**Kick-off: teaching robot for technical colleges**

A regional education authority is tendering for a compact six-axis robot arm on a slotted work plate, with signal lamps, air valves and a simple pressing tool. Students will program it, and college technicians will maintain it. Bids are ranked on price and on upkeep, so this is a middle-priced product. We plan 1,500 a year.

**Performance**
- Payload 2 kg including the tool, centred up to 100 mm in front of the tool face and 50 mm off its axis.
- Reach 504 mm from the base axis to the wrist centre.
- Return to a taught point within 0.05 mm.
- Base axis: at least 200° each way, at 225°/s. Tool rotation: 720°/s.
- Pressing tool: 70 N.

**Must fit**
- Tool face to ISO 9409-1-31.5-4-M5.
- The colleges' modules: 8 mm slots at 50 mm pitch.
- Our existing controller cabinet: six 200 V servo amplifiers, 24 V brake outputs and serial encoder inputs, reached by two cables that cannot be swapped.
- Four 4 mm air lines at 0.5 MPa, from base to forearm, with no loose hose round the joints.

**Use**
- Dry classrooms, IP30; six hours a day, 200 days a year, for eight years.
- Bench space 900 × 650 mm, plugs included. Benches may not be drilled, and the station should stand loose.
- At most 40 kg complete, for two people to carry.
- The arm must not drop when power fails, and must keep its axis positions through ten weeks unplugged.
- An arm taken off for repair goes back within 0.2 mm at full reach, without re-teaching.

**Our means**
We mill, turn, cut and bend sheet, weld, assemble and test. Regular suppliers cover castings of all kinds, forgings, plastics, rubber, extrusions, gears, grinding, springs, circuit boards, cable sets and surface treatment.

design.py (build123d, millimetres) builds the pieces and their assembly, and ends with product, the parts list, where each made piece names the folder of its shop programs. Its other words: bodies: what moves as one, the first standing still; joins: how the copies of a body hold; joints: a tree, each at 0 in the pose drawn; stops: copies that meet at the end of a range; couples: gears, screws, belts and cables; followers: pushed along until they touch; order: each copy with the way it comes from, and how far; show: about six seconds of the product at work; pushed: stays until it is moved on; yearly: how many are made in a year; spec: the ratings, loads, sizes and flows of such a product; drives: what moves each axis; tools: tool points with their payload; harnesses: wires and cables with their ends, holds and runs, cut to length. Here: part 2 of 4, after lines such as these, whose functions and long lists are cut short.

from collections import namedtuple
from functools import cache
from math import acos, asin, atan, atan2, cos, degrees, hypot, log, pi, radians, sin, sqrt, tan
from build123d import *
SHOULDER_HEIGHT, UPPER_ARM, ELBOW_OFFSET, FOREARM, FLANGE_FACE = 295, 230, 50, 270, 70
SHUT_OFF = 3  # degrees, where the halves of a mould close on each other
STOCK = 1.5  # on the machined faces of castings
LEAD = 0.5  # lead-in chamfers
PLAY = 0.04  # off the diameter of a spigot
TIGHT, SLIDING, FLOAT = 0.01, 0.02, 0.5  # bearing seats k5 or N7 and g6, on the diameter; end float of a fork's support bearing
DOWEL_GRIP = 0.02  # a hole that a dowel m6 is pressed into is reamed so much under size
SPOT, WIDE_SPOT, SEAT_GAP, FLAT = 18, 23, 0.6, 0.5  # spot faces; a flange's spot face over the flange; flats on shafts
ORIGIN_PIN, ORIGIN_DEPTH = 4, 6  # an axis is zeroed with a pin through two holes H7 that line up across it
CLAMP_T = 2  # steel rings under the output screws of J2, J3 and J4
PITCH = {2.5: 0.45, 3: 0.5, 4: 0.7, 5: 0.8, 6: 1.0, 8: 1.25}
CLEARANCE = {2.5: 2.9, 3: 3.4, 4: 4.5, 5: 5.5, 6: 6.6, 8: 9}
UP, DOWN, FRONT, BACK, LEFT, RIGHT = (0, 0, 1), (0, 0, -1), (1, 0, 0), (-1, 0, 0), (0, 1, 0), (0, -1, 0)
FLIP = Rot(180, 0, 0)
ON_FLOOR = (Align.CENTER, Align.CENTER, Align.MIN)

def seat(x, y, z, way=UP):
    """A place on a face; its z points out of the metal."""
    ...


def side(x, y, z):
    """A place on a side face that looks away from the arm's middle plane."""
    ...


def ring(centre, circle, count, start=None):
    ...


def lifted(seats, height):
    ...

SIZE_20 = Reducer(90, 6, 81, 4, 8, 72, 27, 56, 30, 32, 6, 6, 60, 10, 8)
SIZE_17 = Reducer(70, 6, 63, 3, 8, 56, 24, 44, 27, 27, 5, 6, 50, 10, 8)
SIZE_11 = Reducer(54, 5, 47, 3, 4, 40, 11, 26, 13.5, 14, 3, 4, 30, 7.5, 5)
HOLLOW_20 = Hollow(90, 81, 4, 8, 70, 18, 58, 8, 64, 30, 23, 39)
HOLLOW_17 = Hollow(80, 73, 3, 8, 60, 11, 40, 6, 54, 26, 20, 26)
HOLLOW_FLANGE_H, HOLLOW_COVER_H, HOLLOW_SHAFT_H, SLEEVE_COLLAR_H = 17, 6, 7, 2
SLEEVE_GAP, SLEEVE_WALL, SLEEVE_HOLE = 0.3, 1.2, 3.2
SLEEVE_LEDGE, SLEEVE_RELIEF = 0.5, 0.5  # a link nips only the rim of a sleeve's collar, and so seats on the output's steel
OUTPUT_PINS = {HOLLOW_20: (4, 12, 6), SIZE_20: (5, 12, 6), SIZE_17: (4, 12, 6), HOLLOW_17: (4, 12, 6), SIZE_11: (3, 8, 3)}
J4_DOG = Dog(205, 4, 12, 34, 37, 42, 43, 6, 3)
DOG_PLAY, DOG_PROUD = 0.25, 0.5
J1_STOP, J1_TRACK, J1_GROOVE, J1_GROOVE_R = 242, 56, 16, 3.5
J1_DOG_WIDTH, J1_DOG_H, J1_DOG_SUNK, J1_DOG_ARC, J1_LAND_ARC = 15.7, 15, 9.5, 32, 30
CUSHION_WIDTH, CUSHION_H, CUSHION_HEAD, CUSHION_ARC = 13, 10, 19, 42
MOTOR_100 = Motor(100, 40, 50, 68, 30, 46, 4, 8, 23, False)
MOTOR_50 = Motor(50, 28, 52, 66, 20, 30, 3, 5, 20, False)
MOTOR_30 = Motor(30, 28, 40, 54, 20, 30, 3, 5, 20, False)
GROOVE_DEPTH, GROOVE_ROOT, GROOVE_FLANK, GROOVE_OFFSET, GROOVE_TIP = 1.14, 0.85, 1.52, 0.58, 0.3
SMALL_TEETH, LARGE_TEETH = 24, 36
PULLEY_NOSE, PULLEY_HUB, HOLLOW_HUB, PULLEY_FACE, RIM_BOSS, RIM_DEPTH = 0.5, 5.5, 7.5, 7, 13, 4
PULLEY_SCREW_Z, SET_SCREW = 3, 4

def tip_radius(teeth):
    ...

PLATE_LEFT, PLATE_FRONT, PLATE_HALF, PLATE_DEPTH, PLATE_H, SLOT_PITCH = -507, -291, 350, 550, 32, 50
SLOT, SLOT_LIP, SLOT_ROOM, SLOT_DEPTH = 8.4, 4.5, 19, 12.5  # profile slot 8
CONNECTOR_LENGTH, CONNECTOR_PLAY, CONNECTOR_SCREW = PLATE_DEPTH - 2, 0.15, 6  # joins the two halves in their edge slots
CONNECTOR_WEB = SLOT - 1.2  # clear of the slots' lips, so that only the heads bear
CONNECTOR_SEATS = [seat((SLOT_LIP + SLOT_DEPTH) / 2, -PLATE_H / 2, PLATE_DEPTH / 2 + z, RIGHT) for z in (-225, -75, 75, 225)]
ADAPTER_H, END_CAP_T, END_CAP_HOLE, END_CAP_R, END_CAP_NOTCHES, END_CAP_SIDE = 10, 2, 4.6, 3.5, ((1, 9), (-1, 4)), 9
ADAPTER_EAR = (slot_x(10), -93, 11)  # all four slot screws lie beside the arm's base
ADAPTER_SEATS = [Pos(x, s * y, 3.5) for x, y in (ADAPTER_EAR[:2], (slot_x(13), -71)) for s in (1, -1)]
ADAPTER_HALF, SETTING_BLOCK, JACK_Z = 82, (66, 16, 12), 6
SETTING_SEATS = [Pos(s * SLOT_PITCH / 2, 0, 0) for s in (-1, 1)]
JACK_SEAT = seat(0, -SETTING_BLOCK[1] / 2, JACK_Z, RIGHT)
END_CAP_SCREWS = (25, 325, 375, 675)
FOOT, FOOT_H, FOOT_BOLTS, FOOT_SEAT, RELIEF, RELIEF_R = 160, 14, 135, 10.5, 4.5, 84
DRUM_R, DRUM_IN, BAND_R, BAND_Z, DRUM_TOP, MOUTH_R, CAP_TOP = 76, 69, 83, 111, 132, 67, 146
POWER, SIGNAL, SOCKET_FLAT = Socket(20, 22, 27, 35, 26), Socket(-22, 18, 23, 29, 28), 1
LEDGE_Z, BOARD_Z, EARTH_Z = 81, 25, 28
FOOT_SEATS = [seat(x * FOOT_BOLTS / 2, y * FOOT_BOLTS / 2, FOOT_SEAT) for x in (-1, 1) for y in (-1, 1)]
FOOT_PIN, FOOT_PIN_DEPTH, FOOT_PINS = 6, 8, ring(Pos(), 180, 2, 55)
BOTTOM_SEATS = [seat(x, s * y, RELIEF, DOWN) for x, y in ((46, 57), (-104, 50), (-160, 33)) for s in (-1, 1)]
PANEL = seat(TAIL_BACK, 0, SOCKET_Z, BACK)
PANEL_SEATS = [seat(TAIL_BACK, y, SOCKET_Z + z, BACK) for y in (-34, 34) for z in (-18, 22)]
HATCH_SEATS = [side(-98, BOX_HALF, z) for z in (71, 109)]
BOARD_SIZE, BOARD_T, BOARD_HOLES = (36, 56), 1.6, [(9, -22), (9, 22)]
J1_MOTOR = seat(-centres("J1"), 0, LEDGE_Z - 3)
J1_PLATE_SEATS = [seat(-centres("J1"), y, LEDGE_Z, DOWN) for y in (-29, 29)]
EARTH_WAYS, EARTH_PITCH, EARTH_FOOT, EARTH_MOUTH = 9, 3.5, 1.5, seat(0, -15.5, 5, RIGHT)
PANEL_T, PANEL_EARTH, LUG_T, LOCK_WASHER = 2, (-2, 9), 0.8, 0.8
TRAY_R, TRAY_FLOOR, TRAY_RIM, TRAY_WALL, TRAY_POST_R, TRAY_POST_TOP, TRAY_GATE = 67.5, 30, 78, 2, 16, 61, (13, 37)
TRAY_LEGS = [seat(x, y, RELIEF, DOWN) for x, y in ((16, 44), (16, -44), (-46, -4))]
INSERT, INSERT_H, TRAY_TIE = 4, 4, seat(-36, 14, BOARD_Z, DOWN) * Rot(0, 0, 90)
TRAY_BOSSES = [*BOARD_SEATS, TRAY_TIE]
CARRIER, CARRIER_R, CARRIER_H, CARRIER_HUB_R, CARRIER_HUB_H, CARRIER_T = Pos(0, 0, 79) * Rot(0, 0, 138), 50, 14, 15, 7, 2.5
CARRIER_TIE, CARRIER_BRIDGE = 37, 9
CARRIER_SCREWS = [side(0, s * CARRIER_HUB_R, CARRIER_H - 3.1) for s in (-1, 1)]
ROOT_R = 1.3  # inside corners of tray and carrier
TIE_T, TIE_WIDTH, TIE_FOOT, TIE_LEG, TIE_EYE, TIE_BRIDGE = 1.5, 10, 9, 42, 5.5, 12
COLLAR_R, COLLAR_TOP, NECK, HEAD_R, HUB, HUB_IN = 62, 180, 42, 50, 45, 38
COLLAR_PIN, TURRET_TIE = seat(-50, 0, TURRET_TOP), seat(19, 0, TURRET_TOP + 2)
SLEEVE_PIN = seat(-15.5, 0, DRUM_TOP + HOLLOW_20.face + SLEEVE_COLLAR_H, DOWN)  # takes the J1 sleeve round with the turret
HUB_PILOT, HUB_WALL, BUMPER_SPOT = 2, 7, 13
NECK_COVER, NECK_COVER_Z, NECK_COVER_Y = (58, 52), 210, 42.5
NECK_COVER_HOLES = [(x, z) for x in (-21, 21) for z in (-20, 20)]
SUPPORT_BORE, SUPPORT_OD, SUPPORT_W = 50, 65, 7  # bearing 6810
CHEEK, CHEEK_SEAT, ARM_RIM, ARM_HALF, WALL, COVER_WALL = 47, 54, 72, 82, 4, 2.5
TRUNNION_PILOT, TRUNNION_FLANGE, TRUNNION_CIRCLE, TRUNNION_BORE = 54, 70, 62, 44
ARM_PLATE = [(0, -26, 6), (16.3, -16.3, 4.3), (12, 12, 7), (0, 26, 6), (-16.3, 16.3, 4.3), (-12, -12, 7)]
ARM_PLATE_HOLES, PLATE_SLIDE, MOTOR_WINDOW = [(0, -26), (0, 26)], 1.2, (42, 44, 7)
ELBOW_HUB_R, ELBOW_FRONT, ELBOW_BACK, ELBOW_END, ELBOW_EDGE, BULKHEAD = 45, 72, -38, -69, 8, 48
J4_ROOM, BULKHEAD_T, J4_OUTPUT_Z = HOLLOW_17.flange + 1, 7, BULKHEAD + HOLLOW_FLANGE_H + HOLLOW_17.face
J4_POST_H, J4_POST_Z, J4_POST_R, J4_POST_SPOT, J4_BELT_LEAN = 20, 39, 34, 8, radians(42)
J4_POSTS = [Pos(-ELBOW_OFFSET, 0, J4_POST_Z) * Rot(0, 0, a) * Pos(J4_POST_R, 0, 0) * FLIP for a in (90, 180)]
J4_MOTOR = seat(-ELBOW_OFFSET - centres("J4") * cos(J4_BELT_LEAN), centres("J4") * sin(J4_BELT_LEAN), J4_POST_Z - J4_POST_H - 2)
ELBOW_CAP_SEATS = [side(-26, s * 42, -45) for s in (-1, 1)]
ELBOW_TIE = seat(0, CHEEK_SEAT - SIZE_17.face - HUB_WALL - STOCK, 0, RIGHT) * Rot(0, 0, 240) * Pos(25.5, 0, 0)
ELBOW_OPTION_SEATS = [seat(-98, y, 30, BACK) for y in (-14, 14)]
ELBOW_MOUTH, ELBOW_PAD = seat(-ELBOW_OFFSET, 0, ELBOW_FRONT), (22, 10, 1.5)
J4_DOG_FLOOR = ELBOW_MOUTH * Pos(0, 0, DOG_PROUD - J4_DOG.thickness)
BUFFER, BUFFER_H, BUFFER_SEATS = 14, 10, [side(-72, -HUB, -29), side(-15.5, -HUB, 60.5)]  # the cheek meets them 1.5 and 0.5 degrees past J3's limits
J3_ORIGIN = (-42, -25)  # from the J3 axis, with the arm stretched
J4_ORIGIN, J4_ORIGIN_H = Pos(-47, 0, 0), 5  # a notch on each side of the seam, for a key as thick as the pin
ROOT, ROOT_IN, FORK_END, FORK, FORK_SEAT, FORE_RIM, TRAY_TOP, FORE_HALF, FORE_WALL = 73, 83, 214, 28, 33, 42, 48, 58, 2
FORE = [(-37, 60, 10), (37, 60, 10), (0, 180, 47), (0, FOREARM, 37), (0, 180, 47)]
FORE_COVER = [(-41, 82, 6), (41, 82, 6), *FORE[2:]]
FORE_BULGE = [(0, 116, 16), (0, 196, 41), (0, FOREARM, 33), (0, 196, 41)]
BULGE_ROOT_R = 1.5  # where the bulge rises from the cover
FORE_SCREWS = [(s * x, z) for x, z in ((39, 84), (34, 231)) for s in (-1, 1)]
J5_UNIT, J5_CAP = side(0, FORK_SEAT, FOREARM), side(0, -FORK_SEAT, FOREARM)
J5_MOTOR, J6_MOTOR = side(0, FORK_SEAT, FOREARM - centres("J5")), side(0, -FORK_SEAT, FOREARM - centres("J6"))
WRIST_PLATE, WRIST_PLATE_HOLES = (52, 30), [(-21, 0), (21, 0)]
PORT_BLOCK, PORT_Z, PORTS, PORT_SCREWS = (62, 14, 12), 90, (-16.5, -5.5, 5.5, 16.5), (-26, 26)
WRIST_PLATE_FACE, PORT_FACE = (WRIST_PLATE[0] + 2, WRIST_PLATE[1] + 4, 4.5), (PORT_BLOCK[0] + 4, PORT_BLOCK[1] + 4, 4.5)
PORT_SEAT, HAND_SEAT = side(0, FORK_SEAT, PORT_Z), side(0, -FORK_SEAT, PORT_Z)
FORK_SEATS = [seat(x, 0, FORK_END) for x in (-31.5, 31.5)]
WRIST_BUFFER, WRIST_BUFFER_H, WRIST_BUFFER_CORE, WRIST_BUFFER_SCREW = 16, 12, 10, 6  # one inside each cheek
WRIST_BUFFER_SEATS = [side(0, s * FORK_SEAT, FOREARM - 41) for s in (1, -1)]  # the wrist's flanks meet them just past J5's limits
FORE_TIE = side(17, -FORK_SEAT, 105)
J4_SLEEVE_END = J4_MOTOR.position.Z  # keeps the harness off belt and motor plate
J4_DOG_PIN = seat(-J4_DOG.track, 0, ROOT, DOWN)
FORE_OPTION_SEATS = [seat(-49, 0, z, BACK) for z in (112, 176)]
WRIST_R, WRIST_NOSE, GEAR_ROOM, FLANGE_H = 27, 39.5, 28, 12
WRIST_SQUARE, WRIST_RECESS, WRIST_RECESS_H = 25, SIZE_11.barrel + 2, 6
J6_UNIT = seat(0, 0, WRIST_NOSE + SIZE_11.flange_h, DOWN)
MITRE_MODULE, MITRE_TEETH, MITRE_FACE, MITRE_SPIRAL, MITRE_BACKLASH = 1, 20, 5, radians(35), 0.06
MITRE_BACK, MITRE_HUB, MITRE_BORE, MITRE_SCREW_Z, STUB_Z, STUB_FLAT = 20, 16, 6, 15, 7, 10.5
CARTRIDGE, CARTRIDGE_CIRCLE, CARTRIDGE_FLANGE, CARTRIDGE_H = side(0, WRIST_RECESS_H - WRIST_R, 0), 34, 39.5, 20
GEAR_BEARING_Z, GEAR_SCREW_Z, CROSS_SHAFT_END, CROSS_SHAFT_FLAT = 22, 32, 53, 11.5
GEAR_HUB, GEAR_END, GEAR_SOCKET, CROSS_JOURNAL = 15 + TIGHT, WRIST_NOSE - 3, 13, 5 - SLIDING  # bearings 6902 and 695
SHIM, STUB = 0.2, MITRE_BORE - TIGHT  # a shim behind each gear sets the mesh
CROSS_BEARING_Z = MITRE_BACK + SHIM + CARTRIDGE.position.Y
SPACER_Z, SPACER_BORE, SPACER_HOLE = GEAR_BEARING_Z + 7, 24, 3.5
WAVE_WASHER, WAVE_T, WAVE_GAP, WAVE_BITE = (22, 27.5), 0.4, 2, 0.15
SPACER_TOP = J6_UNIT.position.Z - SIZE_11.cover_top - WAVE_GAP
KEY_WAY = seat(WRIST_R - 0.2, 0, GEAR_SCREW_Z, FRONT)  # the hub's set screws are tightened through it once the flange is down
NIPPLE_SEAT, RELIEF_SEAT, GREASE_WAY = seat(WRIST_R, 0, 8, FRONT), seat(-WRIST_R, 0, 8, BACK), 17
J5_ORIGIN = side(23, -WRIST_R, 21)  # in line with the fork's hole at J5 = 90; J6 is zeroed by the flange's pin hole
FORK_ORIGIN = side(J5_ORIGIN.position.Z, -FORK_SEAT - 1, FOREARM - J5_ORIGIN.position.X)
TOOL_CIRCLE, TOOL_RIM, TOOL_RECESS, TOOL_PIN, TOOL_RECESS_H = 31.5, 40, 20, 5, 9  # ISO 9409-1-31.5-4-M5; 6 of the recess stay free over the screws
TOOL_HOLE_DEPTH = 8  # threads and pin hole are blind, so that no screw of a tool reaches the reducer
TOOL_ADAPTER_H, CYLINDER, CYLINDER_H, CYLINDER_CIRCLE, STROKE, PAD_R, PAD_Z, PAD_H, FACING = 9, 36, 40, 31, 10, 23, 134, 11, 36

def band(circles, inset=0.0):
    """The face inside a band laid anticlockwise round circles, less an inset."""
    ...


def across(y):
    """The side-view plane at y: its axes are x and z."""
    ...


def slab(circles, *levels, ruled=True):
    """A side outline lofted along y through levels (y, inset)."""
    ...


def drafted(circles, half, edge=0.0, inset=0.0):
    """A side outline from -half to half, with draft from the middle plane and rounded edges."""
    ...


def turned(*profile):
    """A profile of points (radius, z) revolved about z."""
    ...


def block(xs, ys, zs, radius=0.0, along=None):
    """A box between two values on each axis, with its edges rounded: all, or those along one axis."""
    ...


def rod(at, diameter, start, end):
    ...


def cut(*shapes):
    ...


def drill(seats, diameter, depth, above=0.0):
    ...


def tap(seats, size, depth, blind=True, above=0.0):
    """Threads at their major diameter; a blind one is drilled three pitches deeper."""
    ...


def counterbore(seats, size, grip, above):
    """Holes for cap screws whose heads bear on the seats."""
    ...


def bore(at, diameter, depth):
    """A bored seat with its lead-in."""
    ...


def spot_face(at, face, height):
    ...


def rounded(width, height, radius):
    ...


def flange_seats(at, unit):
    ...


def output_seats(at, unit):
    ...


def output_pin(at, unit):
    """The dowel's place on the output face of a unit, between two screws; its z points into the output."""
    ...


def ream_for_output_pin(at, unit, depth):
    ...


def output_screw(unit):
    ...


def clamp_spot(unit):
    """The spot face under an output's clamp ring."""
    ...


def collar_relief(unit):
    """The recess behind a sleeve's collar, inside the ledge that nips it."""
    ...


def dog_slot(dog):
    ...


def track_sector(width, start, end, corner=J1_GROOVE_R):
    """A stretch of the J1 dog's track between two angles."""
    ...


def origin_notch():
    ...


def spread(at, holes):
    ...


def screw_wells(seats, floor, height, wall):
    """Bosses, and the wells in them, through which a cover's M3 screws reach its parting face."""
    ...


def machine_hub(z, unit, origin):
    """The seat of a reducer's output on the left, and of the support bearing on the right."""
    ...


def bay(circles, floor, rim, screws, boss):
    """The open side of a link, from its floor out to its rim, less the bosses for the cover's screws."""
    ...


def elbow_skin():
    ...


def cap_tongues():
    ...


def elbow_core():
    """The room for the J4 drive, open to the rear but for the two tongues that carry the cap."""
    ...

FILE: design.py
def make_elbow():
    bulkhead = seat(-ELBOW_OFFSET, 0, BULKHEAD)
    with BuildPart() as part:
        add(elbow_skin())
        cut(elbow_core())
        split(bisect_by=Plane.XY.offset(ELBOW_FRONT), keep=Keep.BOTTOM)
        cut(block((-105, 40), (-50, 50), (ELBOW_BACK - 5, ELBOW_BACK)).cut(*cap_tongues()))
        machine_hub(0, SIZE_17, J3_ORIGIN)
        drill([ELBOW_MOUTH], J4_ROOM, ELBOW_FRONT - BULKHEAD)
        bore(ELBOW_MOUTH, 2 * (J4_DOG.outside + DOG_PLAY), J4_DOG.thickness - DOG_PROUD)
        spot_face(J4_DOG_FLOOR, dog_slot(J4_DOG), J4_DOG.thickness)
        spot_face(ELBOW_MOUTH * J4_ORIGIN, origin_notch(), -J4_ORIGIN_H)
        bore(bulkhead, HOLLOW_17.cover, 8)
        tap(flange_seats(bulkhead, HOLLOW_17), 3, BULKHEAD_T, blind=False)
        drill(J4_POSTS, J4_POST_SPOT, 0, 2)
        tap(J4_POSTS, 3, BULKHEAD - J4_POST_Z, blind=False)
        tap(BUFFER_SEATS[:1], 6, 11, blind=False)
        tap(BUFFER_SEATS[1:], 6, 12)
        tap([ELBOW_TIE], 4, HUB_PILOT + HUB_WALL + STOCK, blind=False)
        tap(ELBOW_CAP_SEATS, 3, 6, blind=False)
        tap(ELBOW_OPTION_SEATS, 4, 5, blind=False, above=2)
    return part.part


def elbow_cap_shape(wall):
    with BuildPart() as part:
        add(slab([(0, 0, ELBOW_HUB_R + 0.6), (-88, -20, 11), (-86, -54.5, 11), (-45, 200 + ELBOW_END, 200), (-24, -56.5, 12)], (-60, wall), (60, wall)))
        split(bisect_by=Plane.XY.offset(ELBOW_BACK), keep=Keep.BOTTOM)
        with BuildSketch(Plane(seat(-40, 0, ELBOW_BACK, DOWN))):
            Rectangle(200, 2 * (HUB - wall))
        extrude(amount=50, taper=1.5, mode=Mode.INTERSECT)
        sides = part.faces().sort_by(Axis.Y)
        fillet([e for e in sides[0].edges() + sides[-1].edges() if e.center().Z < ELBOW_BACK - 0.01], ELBOW_EDGE - wall)
    return part.part


def elbow_cap_moulding():
    with BuildPart() as part:
        add(elbow_cap_shape(0))
        cut(elbow_cap_shape(2.6))
    return part.part


def make_elbow_cap():
    with BuildPart() as part:
        add(elbow_cap_moulding())
        drill(ELBOW_CAP_SEATS, CLEARANCE[3], 1, 5)
    return part.part


# ---------------------------------------------------------------- forearm

@cache
def forearm_skin():
    with BuildPart() as part:
        add(drafted(FORE, FORE_RIM + STOCK))
        split(bisect_by=Plane.XY.offset(ROOT - STOCK))
        cut(*[bay(FORE_COVER, s * (FORK_SEAT + 1), s * FORE_RIM, FORE_SCREWS, 5) for s in (-1, 1)])
    return part.part


def fork_gap(wall):
    """Room for the wrist to swing; with a wall, where the motor room ends."""
    with BuildPart() as part:
        with BuildSketch(across(FORK + wall)):
            end = FORK_END - wall
            Polygon((-35, end), (35, end), (56, end - 14), (56, 315), (-56, 315), (-56, end - 14), align=None)
        extrude(amount=2 * (FORK + wall), dir=RIGHT)
    return part.part


@cache
def forearm_core():
    through = FORK_SEAT + 3
    with BuildPart() as part:
        add(drafted(FORE, FORK, 3, inset=WALL))
        split(bisect_by=Plane.XY.offset(ROOT_IN + STOCK))
        cut(fork_gap(5))
        add(fork_gap(0))
        add(block((-27.5, 27.5), (-26, 26), (FORK_END - 10, FORK_END + 5), 6, Axis.Z))
        add(block((-15, 15), (-through, through), (J5_MOTOR.position.Z - 15.5, J6_MOTOR.position.Z + 15), 3, Axis.Y))
        add(block((-25, 25), (0, through), (PORT_Z + 8, 139), 5, Axis.Y))
        add(block((-25, 11), (-through, 0), (PORT_Z + 8, 139), 3, Axis.Y))
        add(rod(Pos(), 15, ROOT - 5, ROOT_IN + 3))
    return part.part


def make_forearm():
    cheek, face = FORK_SEAT - FORK, J4_OUTPUT_Z
    with BuildPart() as part:
        add(forearm_skin())
        cut(forearm_core())
        add(block((-60, 60), (-FORE_RIM, FORE_RIM), (ROOT, 320)), mode=Mode.INTERSECT)
        bore(seat(0, 0, ROOT, DOWN), HOLLOW_17.output, face - ROOT)
        drill([seat(0, 0, face, DOWN)], HOLLOW_17.collar, SLEEVE_COLLAR_H)
        drill([seat(0, 0, face, DOWN)], collar_relief(HOLLOW_17), SLEEVE_COLLAR_H + SLEEVE_RELIEF)
        drill([seat(0, 0, face, DOWN)], HOLLOW_17.bore, ROOT_IN - face)
        drill(hollow_output_seats(seat(0, 0, ROOT_IN), HOLLOW_17), CLEARANCE[4], ROOT_IN - face)
        drill([seat(0, 0, ROOT_IN)], clamp_spot(HOLLOW_17), 0, 2)
        ream_for_output_pin(Pos(0, 0, face - HOLLOW_17.face), HOLLOW_17, ROOT_IN - face)
        drill([J4_DOG_PIN], J4_DOG.pin - DOWEL_GRIP, J4_DOG.pin_length - J4_DOG.thickness)
        spot_face(Pos(0, 0, ROOT) * J4_ORIGIN, origin_notch(), J4_ORIGIN_H)
        drill([FORK_ORIGIN], ORIGIN_PIN, cheek + 1)
        tap(FORE_OPTION_SEATS, 4, 6, blind=False)
        for at in (J5_UNIT, J5_CAP):
            drill([at], SIZE_11.flange + SEAT_GAP, 0, 2)
            bore(at, SIZE_11.barrel, cheek)
            tap(flange_seats(at, SIZE_11), 3, cheek, blind=False)
        for motor in (J5_MOTOR, J6_MOTOR):
            spot_face(motor, rounded(*WRIST_PLATE_FACE), 2)
            tap(spread(motor, WRIST_PLATE_HOLES), 3, cheek, blind=False)
        for at in (PORT_SEAT, HAND_SEAT):
            spot_face(at, rounded(*PORT_FACE), 2)
            tap([at * Pos(x, 0, 0) for x in PORT_SCREWS], 3, cheek, blind=False)
        drill(WRIST_BUFFER_SEATS, SPOT, 0, 2)
        drill(WRIST_BUFFER_SEATS, CLEARANCE[WRIST_BUFFER_SCREW], cheek)
        drill([FORE_TIE], SPOT, 0, 2)
        tap([FORE_TIE], 4, cheek, blind=False)
        tap(FORK_SEATS, 3, 5, blind=False)
        tap([side(x, s * FORE_RIM, z) for x, z in FORE_SCREWS for s in (-1, 1)], 3, 7)
    return part.part


def forearm_cover_shape(wall):
    """A shallow tray with a drop-shaped bulge over the belt."""
    tray, top = TRAY_TOP - wall, FORE_HALF - wall
    with BuildPart() as part:
        add(slab(FORE_COVER, (FORE_RIM, wall), (tray, wall + 0.3)))
        fillet(part.faces().sort_by(Axis.Y)[-1].edges(), 3 - wall)
        with BuildPart() as bulge:
            slope = 0.8
            add(slab(FORE_BULGE, (tray - 0.2, 0.5 * wall), (top, 0.5 * wall + slope * (top - tray + 0.2))))
            fillet(bulge.faces().sort_by(Axis.Y)[-1].edges(), 10 - wall)
        foot = next(wire for face in part.faces() for wire in face.inner_wires())
        fillet(foot.edges(), BULGE_ROOT_R + wall)
    return part.part


def port_window():
    return block((-22, 22), (TRAY_TOP - FORE_WALL, TRAY_TOP + 1), (PORT_Z - 7.5, PORT_Z + 3.5), 3, Axis.Y)


def forearm_wells():
    return screw_wells([side(x, FORE_RIM, z) for x, z in FORE_SCREWS], COVER_WALL, 16, FORE_WALL)


def make_forearm_cover():
    bosses, wells = forearm_wells()
    with BuildPart() as part:
        add(forearm_cover_shape(0))
        cut(forearm_cover_shape(FORE_WALL).cut(*bosses), *wells)
        cut(port_window())
    return part.part


# ---------------------------------------------------------------- wrist and tool

def make_wrist_housing():
    output = side(0, FORK_SEAT - SIZE_11.face, 0)
    nose = seat(0, 0, WRIST_NOSE)
    with BuildPart() as part:
        Cylinder(WRIST_R, 2 * WRIST_R, rotation=(90, 0, 0))
        split(bisect_by=Plane.XY, keep=Keep.BOTTOM)
        Box(2 * WRIST_R, 2 * WRIST_R, WRIST_SQUARE, align=ON_FLOOR)
        Cylinder(WRIST_R - 0.2, WRIST_NOSE, align=ON_FLOOR)
        drill([side(0, s * WRIST_R, 0) for s in (-1, 1)], WRIST_RECESS, WRIST_RECESS_H)
        bore(output * Pos(0, 0, 1.5), SIZE_11.output, 1.5)
        drill(output_seats(output, SIZE_11), CLEARANCE[3], 3)
        ream_for_output_pin(side(0, FORK_SEAT, 0), SIZE_11, 3)
        bore(CARTRIDGE, GEAR_ROOM, 37.5)
        bore(nose, SIZE_11.cover, 3)
        bore(nose * Pos(0, 0, -3), GEAR_ROOM, WRIST_NOSE - 3 - GEAR_BEARING_Z)
        drill([nose], SPACER_BORE, WRIST_NOSE - 2)
        tap(ring(CARTRIDGE, CARTRIDGE_CIRCLE, 4), 2.5, 6)
        tap(flange_seats(nose, SIZE_11), 3, 7)
        tap([NIPPLE_SEAT], 6, GREASE_WAY, blind=False)
        tap([RELIEF_SEAT, KEY_WAY], 4, GREASE_WAY, blind=False)
        drill([J5_ORIGIN], ORIGIN_PIN, ORIGIN_DEPTH)
    return part.part


def set_screw_seats(diameter, z):
    return [seat(diameter / 2, 0, z, FRONT), seat(0, diameter / 2, z, LEFT)]


def spacer_holes():
    return set_screw_seats(GEAR_ROOM, GEAR_SCREW_Z)


def make_gear_spacer():
    """Brings the wave washer's force to the bearing's outer ring; the hub's set screws are reached through it."""
    outside, inside = GEAR_ROOM / 2 - 0.05, SPACER_BORE / 2
    with BuildPart() as part:
        add(turned((inside, SPACER_Z), (outside - 0.3, SPACER_Z), (outside, SPACER_Z + 0.3), (outside, SPACER_TOP), (inside, SPACER_TOP)))
        drill(spacer_holes(), SPACER_HOLE, 3)
    return part.part


def make_cartridge():
    """The wrist's right trunnion; it holds the two bearings of the cross shaft."""
    pilot, top, inside, journal = (GEAR_ROOM - PLAY) / 2, CARTRIDGE_H, (13 - TIGHT) / 2, (20 + TIGHT) / 2  # bearings 695 and 6804
    mouth, room = CROSS_BEARING_Z, MITRE_HUB / 2 + 1
    with BuildPart() as part:
        add(turned((inside, mouth + 0.3), (6.8, mouth), (room, mouth), (room, -4), (pilot - LEAD, -4), (pilot, LEAD - 4), (pilot, 0),
                   (CARTRIDGE_FLANGE / 2, 0), (CARTRIDGE_FLANGE / 2, 3),
                   (11.5, 3), (11.5, 8), (journal, 8), (journal, top - LEAD), (journal - LEAD, top), (6.8, top), (inside, top - 0.3),
                   (inside, top - 4), (5.5, top - 4), (5.5, mouth + 4), (inside, mouth + 4)))
        drill(ring(Pos(0, 0, 3), CARTRIDGE_CIRCLE, 4), CLEARANCE[2.5], 3)
    return part.part


def make_bearing_cap():
    pilot, rim, top = (SIZE_11.barrel - PLAY) / 2, SIZE_11.flange / 2, SIZE_11.flange_h
    with BuildPart() as part:
        add(turned((16, LEAD - 5), (16 + LEAD, -5), (pilot - LEAD, -5), (pilot, LEAD - 5), (pilot, 0), (rim, 0), (rim, top - LEAD),
                   (rim - LEAD, top), (14, top), (14, 3 + FLOAT), (16, 3 + FLOAT)))
        drill(flange_seats(Pos(0, 0, top), SIZE_11), CLEARANCE[3], top)
    return part.part


def flat_on(shaft, start, end):
    return block((shaft / 2 - FLAT, shaft), (-shaft, shaft), (start, end))


def stub_end(stock):
    """The chamfered end of a mitre gear's seat."""
    r = STUB / 2 + stock
    return (0, STUB_Z), (r - 0.3 - stock, STUB_Z), (r, STUB_Z + 0.3 + stock)


def cross_shaft_blank(stock=0.0):
    r, end = CROSS_JOURNAL / 2 + stock, CROSS_SHAFT_END
    return turned(*stub_end(stock), (STUB / 2 + stock, MITRE_BACK), (r, MITRE_BACK), (r, end - 0.3 - stock), (r - 0.3 - stock, end), (0, end))


def make_cross_shaft():
    """Carries the driving mitre gear and its pulley."""
    with BuildPart() as part:
        add(cross_shaft_blank())
        cut(flat_on(MITRE_BORE, 0, STUB_Z + STUB_FLAT), flat_on(MOTOR_30.shaft, CROSS_SHAFT_END - CROSS_SHAFT_FLAT, CROSS_SHAFT_END + 1))
    return part.part


def gear_hub_blank(stock=0.0):
    hub, collar = GEAR_HUB / 2 + stock, MITRE_BACK + SHIM
    return turned(*stub_end(stock), (STUB / 2 + stock, collar), (9, collar), (9, GEAR_BEARING_Z), (hub, GEAR_BEARING_Z),
                  (hub, GEAR_END - LEAD - stock), (hub - LEAD - stock, GEAR_END), (0, GEAR_END))


def make_gear_hub():
    """Carries the driven mitre gear on the J6 reducer's input shaft."""
    with BuildPart() as part:
        add(gear_hub_blank())
        drill([Pos(0, 0, GEAR_END)], SIZE_11.shaft, GEAR_SOCKET)
        cut(flat_on(MITRE_BORE, 0, STUB_Z + STUB_FLAT))
        tap(set_screw_seats(GEAR_HUB, GEAR_SCREW_Z), 3, 6, blind=False)
    return part.part


def make_tool_flange():
    """Origin on the tool face."""
    rim, recess, back, output = TOOL_RIM / 2 - 0.01, TOOL_RECESS / 2, -FLANGE_H, SIZE_11.output / 2
    with BuildPart() as part:
        add(turned((0, back), (output, back), (output, back - 1), (output + LEAD, back - 1.5), (rim - LEAD, back - 1.5), (rim, back - 1),
                   (rim, -LEAD), (rim - LEAD, 0), (recess + LEAD, 0), (recess, -LEAD), (recess, -TOOL_RECESS_H), (0, -TOOL_RECESS_H)))
        drill([Pos()], 6, FLANGE_H)
        drill(output_seats(Pos(0, 0, -TOOL_RECESS_H), SIZE_11), CLEARANCE[3], 3)
        ream_for_output_pin(Pos(0, 0, -FLANGE_FACE) * J6_UNIT, SIZE_11, 3)
        tap(ring(Pos(), TOOL_CIRCLE, 4), 5, TOOL_HOLE_DEPTH)
        drill([Pos(TOOL_CIRCLE / 2, 0, 0)], TOOL_PIN, TOOL_HOLE_DEPTH)
    return part.part


def make_tool_adapter():
    spigot, top = (TOOL_RECESS - PLAY) / 2, TOOL_ADAPTER_H
    with BuildPart() as part:
        add(turned((0, -2.5), (spigot - LEAD, -2.5), (spigot, -2), (spigot, 0), (PAD_R - LEAD, 0), (PAD_R, LEAD), (PAD_R, top - LEAD),
                   (PAD_R - LEAD, top), (0, top)))
        counterbore(ring(Pos(0, 0, 3.5), TOOL_CIRCLE, 4), 5, 3.5, 6)
        tap(ring(Pos(0, 0, top), CYLINDER_CIRCLE, 2), 4, top, blind=False)
        drill([Pos(TOOL_CIRCLE / 2, 0, top)], TOOL_PIN + 0.1, top)
    return part.part


def pad_blank():
    return turned((0, 0), (7, 0), (7, 3), (PAD_R - 2, 5), (PAD_R, 7), (PAD_R, PAD_H - LEAD), (PAD_R - LEAD, PAD_H), (0, PAD_H))


def make_pad():
    with BuildPart() as part:
        add(pad_blank())
        tap([Pos(0, 0, PAD_H)], 6, PAD_H, blind=False)
    return part.part


def make_pad_facing():
    with BuildPart() as part:
        Cylinder(FACING / 2, 3, align=ON_FLOOR)
    return part.part


# ---------------------------------------------------------------- pulleys, trunnions, sleeves

def groove(teeth):
    """Half of a 3GT groove on the x axis: (end, radius) of its root, flank and tip arcs, from the middle of the root; the tip's is negative."""
    tip = tip_radius(teeth)
    root = Vector(tip - GROOVE_DEPTH + GROOVE_ROOT, 0)
    flank = root + Vector(sqrt((GROOVE_FLANK - GROOVE_ROOT) ** 2 - GROOVE_OFFSET ** 2), -GROOVE_OFFSET)
    r, reach = tip - GROOVE_TIP, GROOVE_FLANK + GROOVE_TIP
    corner = flank.normalized().rotate(Axis.Z, degrees(acos((r ** 2 + flank.length ** 2 - reach ** 2) / (2 * r * flank.length)))) * r
    return [(root + (root - flank).normalized() * GROOVE_ROOT, GROOVE_ROOT), (flank + (corner - flank).normalized() * GROOVE_FLANK, GROOVE_FLANK),
            (corner.normalized() * tip, -GROOVE_TIP)]


def groove_arcs(teeth):
    """One whole groove, anticlockwise round the pulley: (start, end, radius) of each arc."""
    (a, root), (b, flank), (c, tip) = groove(teeth)
    points = [Vector(p.X, -p.Y) for p in (c, b, a)] + [a, b, c]
    return list(zip(points, points[1:], (tip, flank, root, flank, tip)))


def pulley(teeth, shaft, through=None, rimmed=False):
    """Its hub guides the belt on one side. On a hollow shaft it has a socket and a passage; on a motor it takes a rim."""
    tip = tip_radius(teeth)
    hub_r, hub = round(tip + 2.5), HOLLOW_HUB if through else PULLEY_HUB
    r, top = shaft / 2, hub + PULLEY_FACE
    if through:
        inside = [(through / 2, top), (through / 2, hub - 1), (r, hub - 1), (r, LEAD), (r + LEAD, 0), (hub_r, 0)]
    else:
        mouth = [(RIM_BOSS / 2, top), (RIM_BOSS / 2, top - RIM_DEPTH - 0.5), (r, top - RIM_DEPTH - 0.5)] if rimmed else [(r, top)]
        inside = [*mouth, (r, 0), (r + 1.2, 0), (r + 1.2, PULLEY_NOSE), (hub_r, PULLEY_NOSE)]
    with BuildPart() as part:
        add(turned(*inside, (hub_r, top)))
        with BuildSketch(Plane.XY.offset(hub)):
            Circle(hub_r + 1)
            with BuildLine():
                arcs = [(*[p.rotate(Axis.Z, 360 * k / teeth) for p in ends], radius) for k in range(teeth) for *ends, radius in groove_arcs(teeth)]
                for arc in arcs:
                    RadiusArc(*arc)
                for before, after in zip(arcs[4::5], arcs[5::5] + arcs[:1]):
                    RadiusArc(before[1], after[0], -tip)
            make_face(mode=Mode.SUBTRACT)
        extrude(amount=PULLEY_FACE, mode=Mode.SUBTRACT)
        tap([seat(hub_r, 0, PULLEY_SCREW_Z, FRONT), seat(0, hub_r, PULLEY_SCREW_Z, LEFT)], 3, hub_r - r + 1, blind=False)
    return part.part


def make_small_pulley_8():
    return pulley(SMALL_TEETH, MOTOR_100.shaft, rimmed=True)


def make_small_pulley_5():
    return pulley(SMALL_TEETH, MOTOR_30.shaft, rimmed=True)


def make_j1_pulley():
    return pulley(LARGE_TEETH, HOLLOW_20.shaft, HOLLOW_20.bore)


def make_j2_pulley():
    return pulley(LARGE_TEETH, SIZE_20.shaft)


def make_j4_pulley():
    return pulley(LARGE_TEETH, HOLLOW_17.shaft, HOLLOW_17.bore)


def make_j5_pulley():
    return pulley(LARGE_TEETH, SIZE_11.shaft)


def make_pulley_rim():
    boss, rim = RIM_BOSS / 2 + 0.02, round(tip_radius(SMALL_TEETH) + 2)
    return turned((4.5, -RIM_DEPTH), (boss - 0.3, -RIM_DEPTH), (boss, 0.6 - RIM_DEPTH), (boss, 0), (rim, 0), (rim, 1), (4.5, 1))


def make_trunnion():
    """Carries the support bearing of J2 or J3; the harness passes through it."""
    inside, pilot, nose = TRUNNION_BORE / 2, (TRUNNION_PILOT - PLAY) / 2, (SUPPORT_BORE - SLIDING) / 2
    step, end = HUB - CHEEK_SEAT + FLOAT, HUB - CHEEK_SEAT - SUPPORT_W
    with BuildPart() as part:
        add(turned((inside, end + 1), (inside + 1, end), (nose - LEAD, end), (nose, end + LEAD), (nose, step), (pilot - LEAD, step),
                   (pilot, step + LEAD), (pilot, 0), (TRUNNION_FLANGE / 2, 0), (TRUNNION_FLANGE / 2, 3), (inside + 3, 3), (inside, -1)))
        drill(ring(Pos(0, 0, 3), TRUNNION_CIRCLE, 4), CLEARANCE[3], 3)
    return part.part


def sleeve(unit, start, face, end):
    """Lines a hollow reducer's fast shaft and the bore of the link on it; its collar is trapped on the output face."""
    outside, inside, collar = unit.bore / 2 - SLEEVE_GAP, unit.bore / 2 - SLEEVE_GAP - SLEEVE_WALL, unit.collar / 2 - 0.05
    return turned((inside, start + 0.7), (inside + 0.7, start), (outside, start), (outside, face), (collar, face), (collar, face + SLEEVE_COLLAR_H),
                  (outside, face + SLEEVE_COLLAR_H), (outside, end), (inside + 0.7, end), (inside, end - 0.7))

def carrier_holes():
    """Where the tips of the carrier's screws enter the J1 sleeve."""
    return [CARRIER * s for s in lifted(CARRIER_SCREWS, HOLLOW_20.bore / 2 - SLEEVE_GAP - CARRIER_HUB_R)]


def make_j1_sleeve():
    with BuildPart() as part:
        add(sleeve(HOLLOW_20, CARRIER.position.Z + CARRIER_H - CARRIER_HUB_H, DRUM_TOP + HOLLOW_20.face, TURRET_TIE.position.Z))
        drill([*carrier_holes(), SLEEVE_PIN * FLIP], SLEEVE_HOLE, 3)
    return part.part


def make_j4_sleeve():
    return sleeve(HOLLOW_17, J4_SLEEVE_END, J4_OUTPUT_Z, ROOT_IN + CLAMP_T)


def carrier_hollow():
    inside, mouth = HOLLOW_20.bore / 2 - SLEEVE_GAP + 0.1, CARRIER_H - CARRIER_HUB_H
    return turned((0, 0), (inside + 2 * mouth, 0), (inside + 1, mouth - 0.5), (inside, mouth + 0.5), (inside, CARRIER_H), (0, CARRIER_H))


def carrier_moulding():
    """A bell under the J1 pulley; the harness is tied to the bridge between two slots in its brim."""
    hub, root = CARRIER_HUB_R, CARRIER_H - CARRIER_HUB_H + 0.5
    with BuildPart() as part:
        add(turned((0, 0), (CARRIER_R, 0), (CARRIER_R, CARRIER_T), (hub + 2 * (root - CARRIER_T) + 1, CARRIER_T), (hub, root),
                   (hub - 0.1, CARRIER_H), (0, CARRIER_H)))
        fillet(part.edges().filter_by(GeomType.CIRCLE).filter_by_position(Axis.Z, root - 1, root + 1), ROOT_R)
        cut(carrier_hollow())
        for s in (-1, 1):
            spot_face(Pos(CARRIER_TIE + s * (CARRIER_BRIDGE + 3) / 2, 0, 0), rounded(3, 6, 1), CARRIER_T)
    return part.part


def make_cable_carrier():
    with BuildPart() as part:
        add(carrier_moulding())
        tap(CARRIER_SCREWS, 3, 5, blind=False)
    return part.part


def drafted_round(radius, base, tip, edge):
    """A round body along z that narrows from its base, with a rounded tip."""
    with BuildPart() as part:
        with BuildSketch(Plane.XY.offset(base)):
            Circle(radius)
        extrude(amount=tip - base, taper=1.5)
        fillet(part.edges().filter_by(GeomType.CIRCLE).sort_by(Axis.Z)[-1 if tip > base else 0], edge)
    return part.part


def roots(part, z):
    """The edges round what stands on, or is sunk into, the level face at a height."""
    floor = part.faces().filter_by(Plane.XY).filter_by_position(Axis.Z, z - 0.1, z + 0.1)[0]
    return [edge for wire in floor.inner_wires() for edge in wire.edges()]


def tray_hollow():
    """The room for the coil, the gate through which the harness comes in, and the wells in the legs."""
    near, far = TRAY_GATE
    gate = band([(near + 6, TRAY_FLOOR + 12, 6), (far - 6, TRAY_FLOOR + 12, 6), (far - 3.5, TRAY_RIM + 6, 6), (near + 3.5, TRAY_RIM + 6, 6)])
    with BuildPart() as part:
        extrude(seat(-TRAY_R - 5, 0, 0, FRONT) * gate, 30, FRONT)
        split(bisect_by=Plane((-TRAY_R, 0, TRAY_FLOOR), z_dir=Vector(FRONT).rotate(Axis.Y, -SHUT_OFF)))
        split(bisect_by=Plane.XY.offset(TRAY_RIM), keep=Keep.BOTTOM)
        add(drafted_round(TRAY_R - TRAY_WALL, TRAY_RIM, TRAY_FLOOR, 6))
        cut(drafted_round(TRAY_POST_R, TRAY_FLOOR, TRAY_POST_TOP, 4))
        fillet(roots(part, TRAY_FLOOR), ROOT_R)
        depth = TRAY_FLOOR - RELIEF
        add([s * turned((0, 0), (INSERT / 2, 0), (INSERT / 2, -INSERT_H - 1), (3.5, 1 - depth), (4.5, -depth), (0, -depth)) for s in TRAY_LEGS])
    return part.part


def make_cable_tray():
    """Keeps the coil off the casting, the bottom plate and the fixed wiring."""
    under = TRAY_FLOOR - TRAY_WALL
    with BuildPart() as part:
        add(drafted_round(TRAY_R, TRAY_RIM, under, 6 + TRAY_WALL))
        add([s * turned((0, 0), (4, 0), (5.5, RELIEF - under), (0, RELIEF - under)) for s in TRAY_LEGS])
        add([s * turned((0, 0), (4, 0), (4.2, BOARD_Z - under), (0, BOARD_Z - under)) for s in TRAY_BOSSES])
        cut(drafted_round(TRAY_POST_R - TRAY_WALL, under, TRAY_POST_TOP - TRAY_WALL, 4 - TRAY_WALL))
        fillet(max(roots(part, under), key=lambda edge: edge.length), ROOT_R + TRAY_WALL)
        cut(tray_hollow())
        drill(TRAY_BOSSES, INSERT, TRAY_FLOOR - BOARD_Z)
    return part.part


def port_seats():
    """The four air ports outside the block, and the four inside."""
    return [Pos(x, 2, PORT_BLOCK[2]) for x in PORTS], [seat(x, -PORT_BLOCK[1] / 2, 5.5, RIGHT) for x in PORTS]


def make_port_block():
    outer, inner = port_seats()
    with BuildPart() as part:
        Box(*PORT_BLOCK, align=ON_FLOOR)
        drill(outer, 5 - PITCH[5], 9)
        drill(inner, 5 - PITCH[5], 8.5)
        tap(outer + inner, 5, 4, blind=False)
        counterbore([Pos(x, 0, 7) for x in PORT_SCREWS], 3, 7, 5)
    return part.part


# ---------------------------------------------------------------- sheet pieces and the board

def plate(face, thickness, *holes):
    """A flat piece; each of holes is (points, diameter)."""
    with BuildPart() as part:
        extrude(face, thickness, dir=UP)
        for points, diameter in holes:
            drill(spread(Pos(0, 0, thickness), points), diameter, thickness)
    return part.part


def seen_from(at, seats):
    return [tuple((at.inverse() * s).position)[:2] for s in seats]


def motor_seats(at, motor):
    return ring(at, motor.circle, 2, 135)


def motor_plate(face, motor, slots, lean):
    """Carries a motor, and slides on two slots to tension the belt."""
    thickness = motor.screw - 1
    with BuildPart() as part:
        add(plate(face, thickness, ([(0, 0)], motor.pilot + 0.3), (seen_from(Pos(), motor_seats(Pos(), motor)), CLEARANCE[motor.screw])))
        with BuildSketch():
            with Locations(*slots):
                SlotCenterToCenter(1.6, CLEARANCE[motor.screw], rotation=lean)
        extrude(amount=thickness, mode=Mode.SUBTRACT)
    return part.part


def make_j1_motor_plate():
    slots = seen_from(J1_MOTOR, J1_PLATE_SEATS)
    return motor_plate(band([(*slots[0], 7), *ARM_PLATE[1:3], (*slots[1], 7), *ARM_PLATE[4:]]), MOTOR_100, slots, 0)


def make_arm_motor_plate():
    return motor_plate(band(ARM_PLATE), MOTOR_100, ARM_PLATE_HOLES, 90)


def make_j4_motor_plate():
    slots, (far, near) = seen_from(J4_MOTOR, J4_POSTS), seen_from(Pos(), motor_seats(Pos(), MOTOR_50))
    outline = [(*slots[0], 4.6), (far[0] + 0.5, far[1] - 0.5, 4), (*slots[1], 4.6), (*near, 4.6)]
    return motor_plate(band(outline), MOTOR_50, slots, -degrees(J4_BELT_LEAN))


def make_wrist_motor_plate():
    return motor_plate(rounded(*WRIST_PLATE, 4), MOTOR_30, WRIST_PLATE_HOLES, 90)


def make_bottom_plate():
    outline = [(0, 0, 79), (-60, 66.5, -10), (-141, 51.5, 5), (-149, 43, -3), (-181, 35.5, 4),
               (-181, -35.5, 4), (-149, -43, -3), (-141, -51.5, 5), (-60, -66.5, -10)]
    return plate(band(outline), 2, (seen_from(Pos(), BOTTOM_SEATS), CLEARANCE[4]), (seen_from(Pos(), TRAY_LEGS), CLEARANCE[3] + 0.3))


def socket_section(socket, play=0.0):
    """A machine socket's threaded body with its flat."""
    with BuildSketch() as section:
        Circle(socket.body / 2 + play)
        with Locations((0, socket.body - SOCKET_FLAT + play)):
            Rectangle(socket.body, socket.body, mode=Mode.SUBTRACT)
    return section.sketch.face()


def panel_blank():
    with BuildPart() as part:
        add(plate(Pos(0, -2) * rounded(79, 52, 3), PANEL_T, (seen_from(PANEL, PANEL_SEATS), CLEARANCE[3])))
        for socket in (POWER, SIGNAL):
            spot_face(Pos(socket.y, 0, 0), socket_section(socket, 0.15), PANEL_T)
    return part.part


def make_connector_panel():
    with BuildPart() as part:
        add(panel_blank())
        tap([Pos(*PANEL_EARTH, PANEL_T)], 4, PANEL_T, blind=False)
    return part.part


def clamp_ring(unit):
    """Spreads the load of an output's screws over the casting's spot face, and shuts the dowel in."""
    outside = clamp_spot(unit) - 1
    with BuildPart() as part:
        add(make_ring(2 * unit.out_circle - outside, outside, CLAMP_T))
        drill(output_seats(Pos(0, 0, CLAMP_T), unit), CLEARANCE[output_screw(unit)], CLAMP_T)
    return part.part


def make_j2_clamp_ring():
    return clamp_ring(SIZE_20)


def make_j3_clamp_ring():
    return clamp_ring(SIZE_17)


def make_j4_clamp_ring():
    return clamp_ring(HOLLOW_17)


def stop_dog(dog):
    with BuildPart() as part:
        with BuildSketch():
            Circle(dog.outside)
            Circle(dog.inside, mode=Mode.SUBTRACT)
            with Locations(((dog.track + dog.slot) / 2, 0)):
                SlotCenterToCenter(dog.slot - dog.track, dog.finger)
        extrude(amount=dog.thickness)
    return part.part


def make_j1_dog():
    return plate(track_sector(J1_DOG_WIDTH, -J1_DOG_ARC / 2, J1_DOG_ARC / 2), J1_DOG_H)


def make_j1_cushion():
    """Origin in its round head, which keeps it at the groove's end; the shank has room to bulge."""
    head, lean = CUSHION_HEAD / 2, 0.1
    shank = [Pos(-J1_TRACK, 0, z) * track_sector(CUSHION_WIDTH - 2 * inset, 0, CUSHION_ARC - degrees(inset / J1_TRACK), 1)
             for z, inset in ((0, 0), (CUSHION_H, lean))]
    with BuildPart() as part:
        loft(shank, ruled=True)
        add(turned((0, 0), (head, 0), (head - lean, CUSHION_H), (0, CUSHION_H)))
    return part.part


def make_j4_dog():
    return stop_dog(J4_DOG)


def make_hatch():
    outline = band([(0, 0, 5), (-39, 0, 5), (-39, -38, 5), (-24, -47, 7), (0, -49, 5)])
    return plate(outline, 2, (seen_from(HATCH_SEATS[0], HATCH_SEATS), CLEARANCE[3]))


def make_neck_cover():
    return plate(rounded(*NECK_COVER, 6), 2, (NECK_COVER_HOLES, CLEARANCE[3]))


def make_fork_cover():
    return plate(rounded(70, 2 * FORK - 2, 2), 1.5, (seen_from(Pos(), FORK_SEATS), CLEARANCE[3]))


def make_tie_bracket():
    """The harness is tied to its upright leg, through the eye."""
    t = TIE_T
    with BuildPart() as part:
        with BuildSketch(Plane.XZ) as section:
            Polygon((-TIE_WIDTH / 2, 0), (TIE_FOOT, 0), (TIE_FOOT, TIE_LEG), (TIE_FOOT - t, TIE_LEG), (TIE_FOOT - t, t), (-TIE_WIDTH / 2, t), align=None)
            fillet(section.vertices().sort_by_distance((TIE_FOOT, 0, 0))[0], 2 * t)
            fillet(section.vertices().sort_by_distance((TIE_FOOT - t, t, 0))[0], t)
        extrude(amount=TIE_WIDTH / 2, both=True)
        drill([Pos(0, 0, t)], CLEARANCE[4], t)
        drill([seat(TIE_FOOT, 0, TIE_LEG - TIE_BRIDGE, FRONT)], TIE_EYE, t)
    return part.part


def make_battery_board():
    return plate(rounded(*BOARD_SIZE, 2), BOARD_T, (BOARD_HOLES, 3.2))


# ---------------------------------------------------------------- station

def slot_centres(width):
    return [SLOT_PITCH * (k + 0.5) for k in range(width // SLOT_PITCH)]


def plate_section():
    with BuildSketch() as section:
        Rectangle(PLATE_HALF, PLATE_H, align=(Align.MIN, Align.CENTER))
        for way in (1, -1):
            with Locations(*[(x, way * PLATE_H / 2) for x in slot_centres(PLATE_HALF)]):
                Rectangle(SLOT, 2 * SLOT_DEPTH, mode=Mode.SUBTRACT)
                with Locations((0, -way * (SLOT_LIP + SLOT_DEPTH) / 2)):
                    RectangleRounded(SLOT_ROOM, SLOT_DEPTH - SLOT_LIP, 1, mode=Mode.SUBTRACT)
        for way, edge in ((1, 0), (-1, PLATE_HALF)):
            with Locations((edge, 0)):
                Rectangle(2 * SLOT_DEPTH, SLOT, mode=Mode.SUBTRACT)
                with Locations((way * (SLOT_LIP + SLOT_DEPTH) / 2, 0)):
                    RectangleRounded(SLOT_DEPTH - SLOT_LIP, SLOT_ROOM, 1, mode=Mode.SUBTRACT)
        with Locations(*[(x + SLOT_PITCH / 2, 0) for x in slot_centres(PLATE_HALF)[:-1]]):
            RectangleRounded(24, 25, 2, mode=Mode.SUBTRACT)
        with Locations(*[(x, 0) for x in slot_centres(PLATE_HALF)]):  # screw ports
            Circle(1.6, mode=Mode.SUBTRACT)
    return section.sketch.face()


def make_slotted_plate():
    with BuildPart() as part:
        extrude(plate_section(), PLATE_DEPTH, dir=UP)
        tap(CONNECTOR_SEATS, 6, PLATE_H / 4, blind=False)
    return part.part


def connector_section():
    """A double T that lies in two facing edge slots."""
    with BuildSketch() as section:
        Rectangle(SLOT_LIP + SLOT_DEPTH, CONNECTOR_WEB)
        with GridLocations(SLOT_LIP + SLOT_DEPTH, 0, 2, 1):
            RectangleRounded(SLOT_DEPTH - SLOT_LIP - 2 * CONNECTOR_PLAY, SLOT_ROOM - 2 * CONNECTOR_PLAY, 1)
    return section.sketch.face()


def make_plate_connector():
    with BuildPart() as part:
        extrude(connector_section(), CONNECTOR_LENGTH, dir=UP)
    return part.part


def make_end_cap():
    with BuildSketch() as outline:
        Rectangle(2 * PLATE_HALF, PLATE_H, align=(Align.MIN, Align.CENTER))
        for way, depth in END_CAP_NOTCHES:
            with Locations(*[(x, way * PLATE_H / 2) for x in slot_centres(2 * PLATE_HALF)]):
                RectangleRounded(SLOT_ROOM, 2 * depth, END_CAP_R, mode=Mode.SUBTRACT)
        with Locations((0, 0), (2 * PLATE_HALF, 0)):
            RectangleRounded(2 * END_CAP_SIDE, SLOT_ROOM, END_CAP_R, mode=Mode.SUBTRACT)
    return plate(outline.sketch.face(), END_CAP_T, ([(x, 0) for x in END_CAP_SCREWS], END_CAP_HOLE))


def make_adapter_plate():
    before, after = [(ADAPTER_EAR[0] + s * (ADAPTER_EAR[2] + 6), -ADAPTER_HALF - 6, -6) for s in (-1, 1)]
    half = [before, ADAPTER_EAR, after, (152, -ADAPTER_HALF + 6, 6), (168, -70, -10), (215, -50, 10)]
    outline = band([(-78, -76, 6), *half, *[(x, -y, r) for x, y, r in half[::-1]], (-78, 76, 6)])
    with BuildPart() as part:
        extrude(outline, ADAPTER_H, dir=UP)
        counterbore(ADAPTER_SEATS, 6, 3.5, 7)
        tap(lifted(FOOT_SEATS, ADAPTER_H - FOOT_SEAT), 8, ADAPTER_H, blind=False)
        drill(FOOT_PINS, FOOT_PIN - DOWEL_GRIP, 0, ADAPTER_H)
    return part.part


def make_setting_block():
    """Its jack screw sets the adapter plate square to the slots."""
    with BuildPart() as part:
        Box(*SETTING_BLOCK, align=ON_FLOOR)
        drill(lifted(SETTING_SEATS, SETTING_BLOCK[2]), CLEARANCE[6], SETTING_BLOCK[2])
        tap([JACK_SEAT], 6, SETTING_BLOCK[1], blind=False)
    return part.part


# ---------------------------------------------------------------- bought parts

def hexagon(at, flats, depth):
    return Solid.extrude(at * Face(Wire.make_polygon([Vector(flats / sqrt(3), 0).rotate(Axis.Z, 60 * k) for k in range(6)])), Plane(at).z_dir * depth)


def make_cap_screw(size, length):
    head, key = {2.5: (4.5, 2), 3: (5.5, 2.5), 4: (7, 3), 5: (8.5, 4), 6: (10, 5), 8: (13, 6)}[size]
    edge = size / 10
    with BuildPart() as part:
        add(turned((0, -length), (size / 2 - edge, -length), (size / 2, edge - length), (size / 2, 0), (head / 2, 0),
                   (head / 2, size - edge), (head / 2 - edge, size), (0, size)))
        cut(hexagon(Pos(0, 0, size), key, -0.55 * size))
    return part.part


def make_button_screw(size, length):
    head, height, key = {3: (5.7, 1.65, 2), 4: (7.6, 2.2, 2.5), 4.2: (8, 3.4, 2.5)}[size]
    with BuildPart() as part:
        with BuildSketch(Plane.XZ):
            with BuildLine():
                Polyline((0.6 * key, height), (0, height), (0, -length), (size / 2, -length), (size / 2, 0), (head / 2, 0), (head / 2, 0.15 * height))
                RadiusArc((0.6 * key, height), (head / 2, 0.15 * height), head / 2)
            make_face()
        revolve(axis=Axis.Z)
        cut(hexagon(Pos(0, 0, height), key, -0.6 * height))
    return part.part


def make_set_screw(size, length):
    edge = 0.7 * PITCH[size]
    with BuildPart() as part:
        add(turned((0, -length), (size / 2 - edge, -length), (size / 2, edge - length), (size / 2, 0), (0, 0)))
        cut(hexagon(Pos(), size / 2, -size / 2))
    return part.part


def make_earth_screw():
    """Origin under its captive toothed washer, whose teeth are left off"""
    with BuildPart() as part:
        add([Pos(0, 0, LOCK_WASHER) * make_button_screw(4, 8), rod(Pos(), 8, 0, LOCK_WASHER)])
    return part.part


def make_earth_block():
    half, front = EARTH_WAYS * EARTH_PITCH / 2 + 1, EARTH_MOUTH.position.Y
    with BuildPart() as part:
        add([block((-5, 5), (front, 5), (0, EARTH_FOOT)), block((-half, half), (front, front + 10), (0, 10))])
        drill([Pos(0, 0, EARTH_FOOT)], CLEARANCE[4], EARTH_FOOT)
        drill([EARTH_MOUTH * Pos((k - (EARTH_WAYS - 1) / 2) * EARTH_PITCH, 0, 0) for k in range(EARTH_WAYS)], 2.4, 8)
    return part.part


def make_grease_nipple():
    with BuildPart() as part:
        add([hexagon(Pos(), 7, 3), rod(Pos(), 6, -6, 0)])
        cut(turned((0, 1.5), (0.8, 1.5), (2.5, 3), (0, 3)))
    return part.part


def make_dowel(size, length):
    with BuildPart() as part:
        Cylinder(size / 2, length, align=ON_FLOOR)
        chamfer(part.edges().filter_by(GeomType.CIRCLE), size / 10)
    return part.part


def make_ring(inside, outside, width):
    return turned((inside / 2, 0), (outside / 2, 0), (outside / 2, width), (inside / 2, width))


def make_inner_ring(inside, outside, width):
    """Of a floating bearing."""
    return make_ring(inside, outside, width) + Pos(0, 0, width / 2 - 1) * make_ring(inside, outside + 4, 2)


def make_outer_ring(inside, outside, width):
    return make_ring(inside, outside, width) - Pos(0, 0, width / 2 - 1.05) * make_ring(inside - 1, inside + 4, 2.1)


def make_wave_washer():
    """Three waves, drawn a little into the two faces that they press."""
    swing = (WAVE_GAP - WAVE_T) / 2 + WAVE_BITE
    rims = [Edge.make_spline([Vector(d / 2, 0, (WAVE_GAP - WAVE_T) / 2 + swing * cos(radians(3 * a))).rotate(Axis.Z, a) for a in range(0, 360, 10)], periodic=True)
            for d in WAVE_WASHER]
    with BuildPart() as part:
        add(Solid.extrude(Face.make_surface_from_curves(*rims), (0, 0, WAVE_T)))
    return part.part


def mitre_flank():
    """One flank of a tooth gap on the back cone, root to past the tip: (half width, height over the pitch cone)."""
    pitch, angle = MITRE_MODULE * MITRE_TEETH / sqrt(2), atan(tan(radians(20)) / cos(MITRE_SPIRAL))
    points = []
    for height in (-1.25, -0.6, 0.3, 1.3):
        r = pitch + height * MITRE_MODULE
        here = acos(min(1.0, pitch * cos(angle) / r))
        half = (pi * MITRE_MODULE / 2 + MITRE_BACKLASH) / (2 * pitch) + tan(here) - here - tan(angle) + angle
        points.append((r * sin(half), r * cos(half) - pitch))
    return points


def mitre_gap(hand):
    """A tooth gap, through sections square to the pitch cone at shares of its length from the apex."""
    sections = []
    for share in (0.55, 0.68, 0.82, 0.97, 1.15):
        right = [(u * share, v * share) for u, v in mitre_flank()]
        left = [(-u, v) for u, v in right]
        lines = [Edge.make_line(a, b) for a, b in ((left[0], right[0]), right[:2], left[:2], (left[3], right[3]))]
        arcs = [Edge.make_three_point_arc(*flank[1:]) for flank in (right, left)]
        r, turn = share * MITRE_MODULE * MITRE_TEETH / 2, hand * degrees(sqrt(2) * tan(MITRE_SPIRAL) * log(share))
        plane = Plane((r, 0, r), x_dir=RIGHT, z_dir=(1, 0, 1))
        sections.append(Rot(0, 0, turn) * (plane * Wire([lines[0], lines[1], arcs[0], lines[3], arcs[1], lines[2]])))
    return Solid.make_loft(sections)


def make_mitre_gear(hand):
    r, toe = MITRE_MODULE * MITRE_TEETH / 2, 1 - MITRE_FACE * sqrt(2) / (MITRE_MODULE * MITRE_TEETH)
    tip, inside, hub, gap = MITRE_MODULE / sqrt(2), MITRE_BORE / 2, MITRE_HUB / 2, mitre_gap(hand)
    with BuildPart() as part:
        add(turned((inside, (r - tip) * toe), ((r + tip) * toe, (r - tip) * toe), (r + tip, r - tip), (hub, 2 * r - hub), (hub, MITRE_BACK), (inside, MITRE_BACK)))
        cut(*[Rot(0, 0, 360 * (k + (hand > 0) / 2) / MITRE_TEETH) * gap for k in range(MITRE_TEETH)])
        tap(set_screw_seats(MITRE_HUB, MITRE_SCREW_Z), 3, 6, blind=False)
    return part.part


def make_insert():
    return turned((1.5, 0), (INSERT / 2, 0), (INSERT / 2, -INSERT_H), (1.5, -INSERT_H))


def make_reducer(unit):
    """Housing with circular spline, output with flexspline cup, wave generator, lip seal; teeth and rollers left off"""
    barrel, out, shaft, top = (unit.barrel - PLAY) / 2, (unit.output - PLAY) / 2, (unit.shaft - 0.01) / 2, unit.cover_top
    cover, hub, cup = (unit.cover - PLAY) / 2, output_thread(unit) + 1 - unit.face, unit.output / 2 - 2
    with BuildPart() as housing:
        add(turned((out + 2.5, -unit.barrel_h), (barrel - LEAD, -unit.barrel_h), (barrel, LEAD - unit.barrel_h), (barrel, 0), (unit.flange / 2, 0),
                   (unit.flange / 2, unit.flange_h), (cover, unit.flange_h), (cover, top), (shaft + 0.05, top), (shaft + 0.05, top - 2.5),
                   (cup + 0.05, top - 2.5), (cup + 0.05, -2), (cup + 1, -2), (cup + 1, hub + 0.05), (out + 0.05, hub + 0.05),
                   (out + 0.05, 2 - unit.barrel_h), (out + 2.5, 2 - unit.barrel_h)))
        drill(flange_seats(Pos(0, 0, unit.flange_h), unit), CLEARANCE[unit.screw], unit.flange_h)
    with BuildPart() as output:
        add(turned((0, -unit.face), (out, -unit.face), (out, hub), (cup, hub), (cup, 4), (cup - 0.5, 4), (cup - 0.5, hub), (0, hub)))
        drill(output_seats(Pos(0, 0, -unit.face) * FLIP, unit), unit.out_screw, output_thread(unit))
        drill_output_pin(unit)
    with BuildPart() as wave:
        add(turned((0, -2), (cup - 0.55, -2), (cup - 0.55, 4), (shaft + 3, 4), (shaft + 3, top - 2.55), (shaft, top - 2.55), (shaft, top + 12.5), (0, top + 12.5)))
        cut(flat_on(unit.shaft, top + 1, top + 13))
    seal = turned((out, -unit.barrel_h), (out + 2.5, -unit.barrel_h), (out + 2.5, 2 - unit.barrel_h), (out + 1, 2 - unit.barrel_h), (out, 0.6 - unit.barrel_h))
    return housing.part, output.part, wave.part, seal


def drill_output_pin(unit):
    size, length, out = OUTPUT_PINS[unit]
    drill([output_pin(Pos(), unit)], size + SLIDING, 0, length - out + FLOAT)


def output_thread(unit):
    return 6 if unit.out_screw == 3 else 10
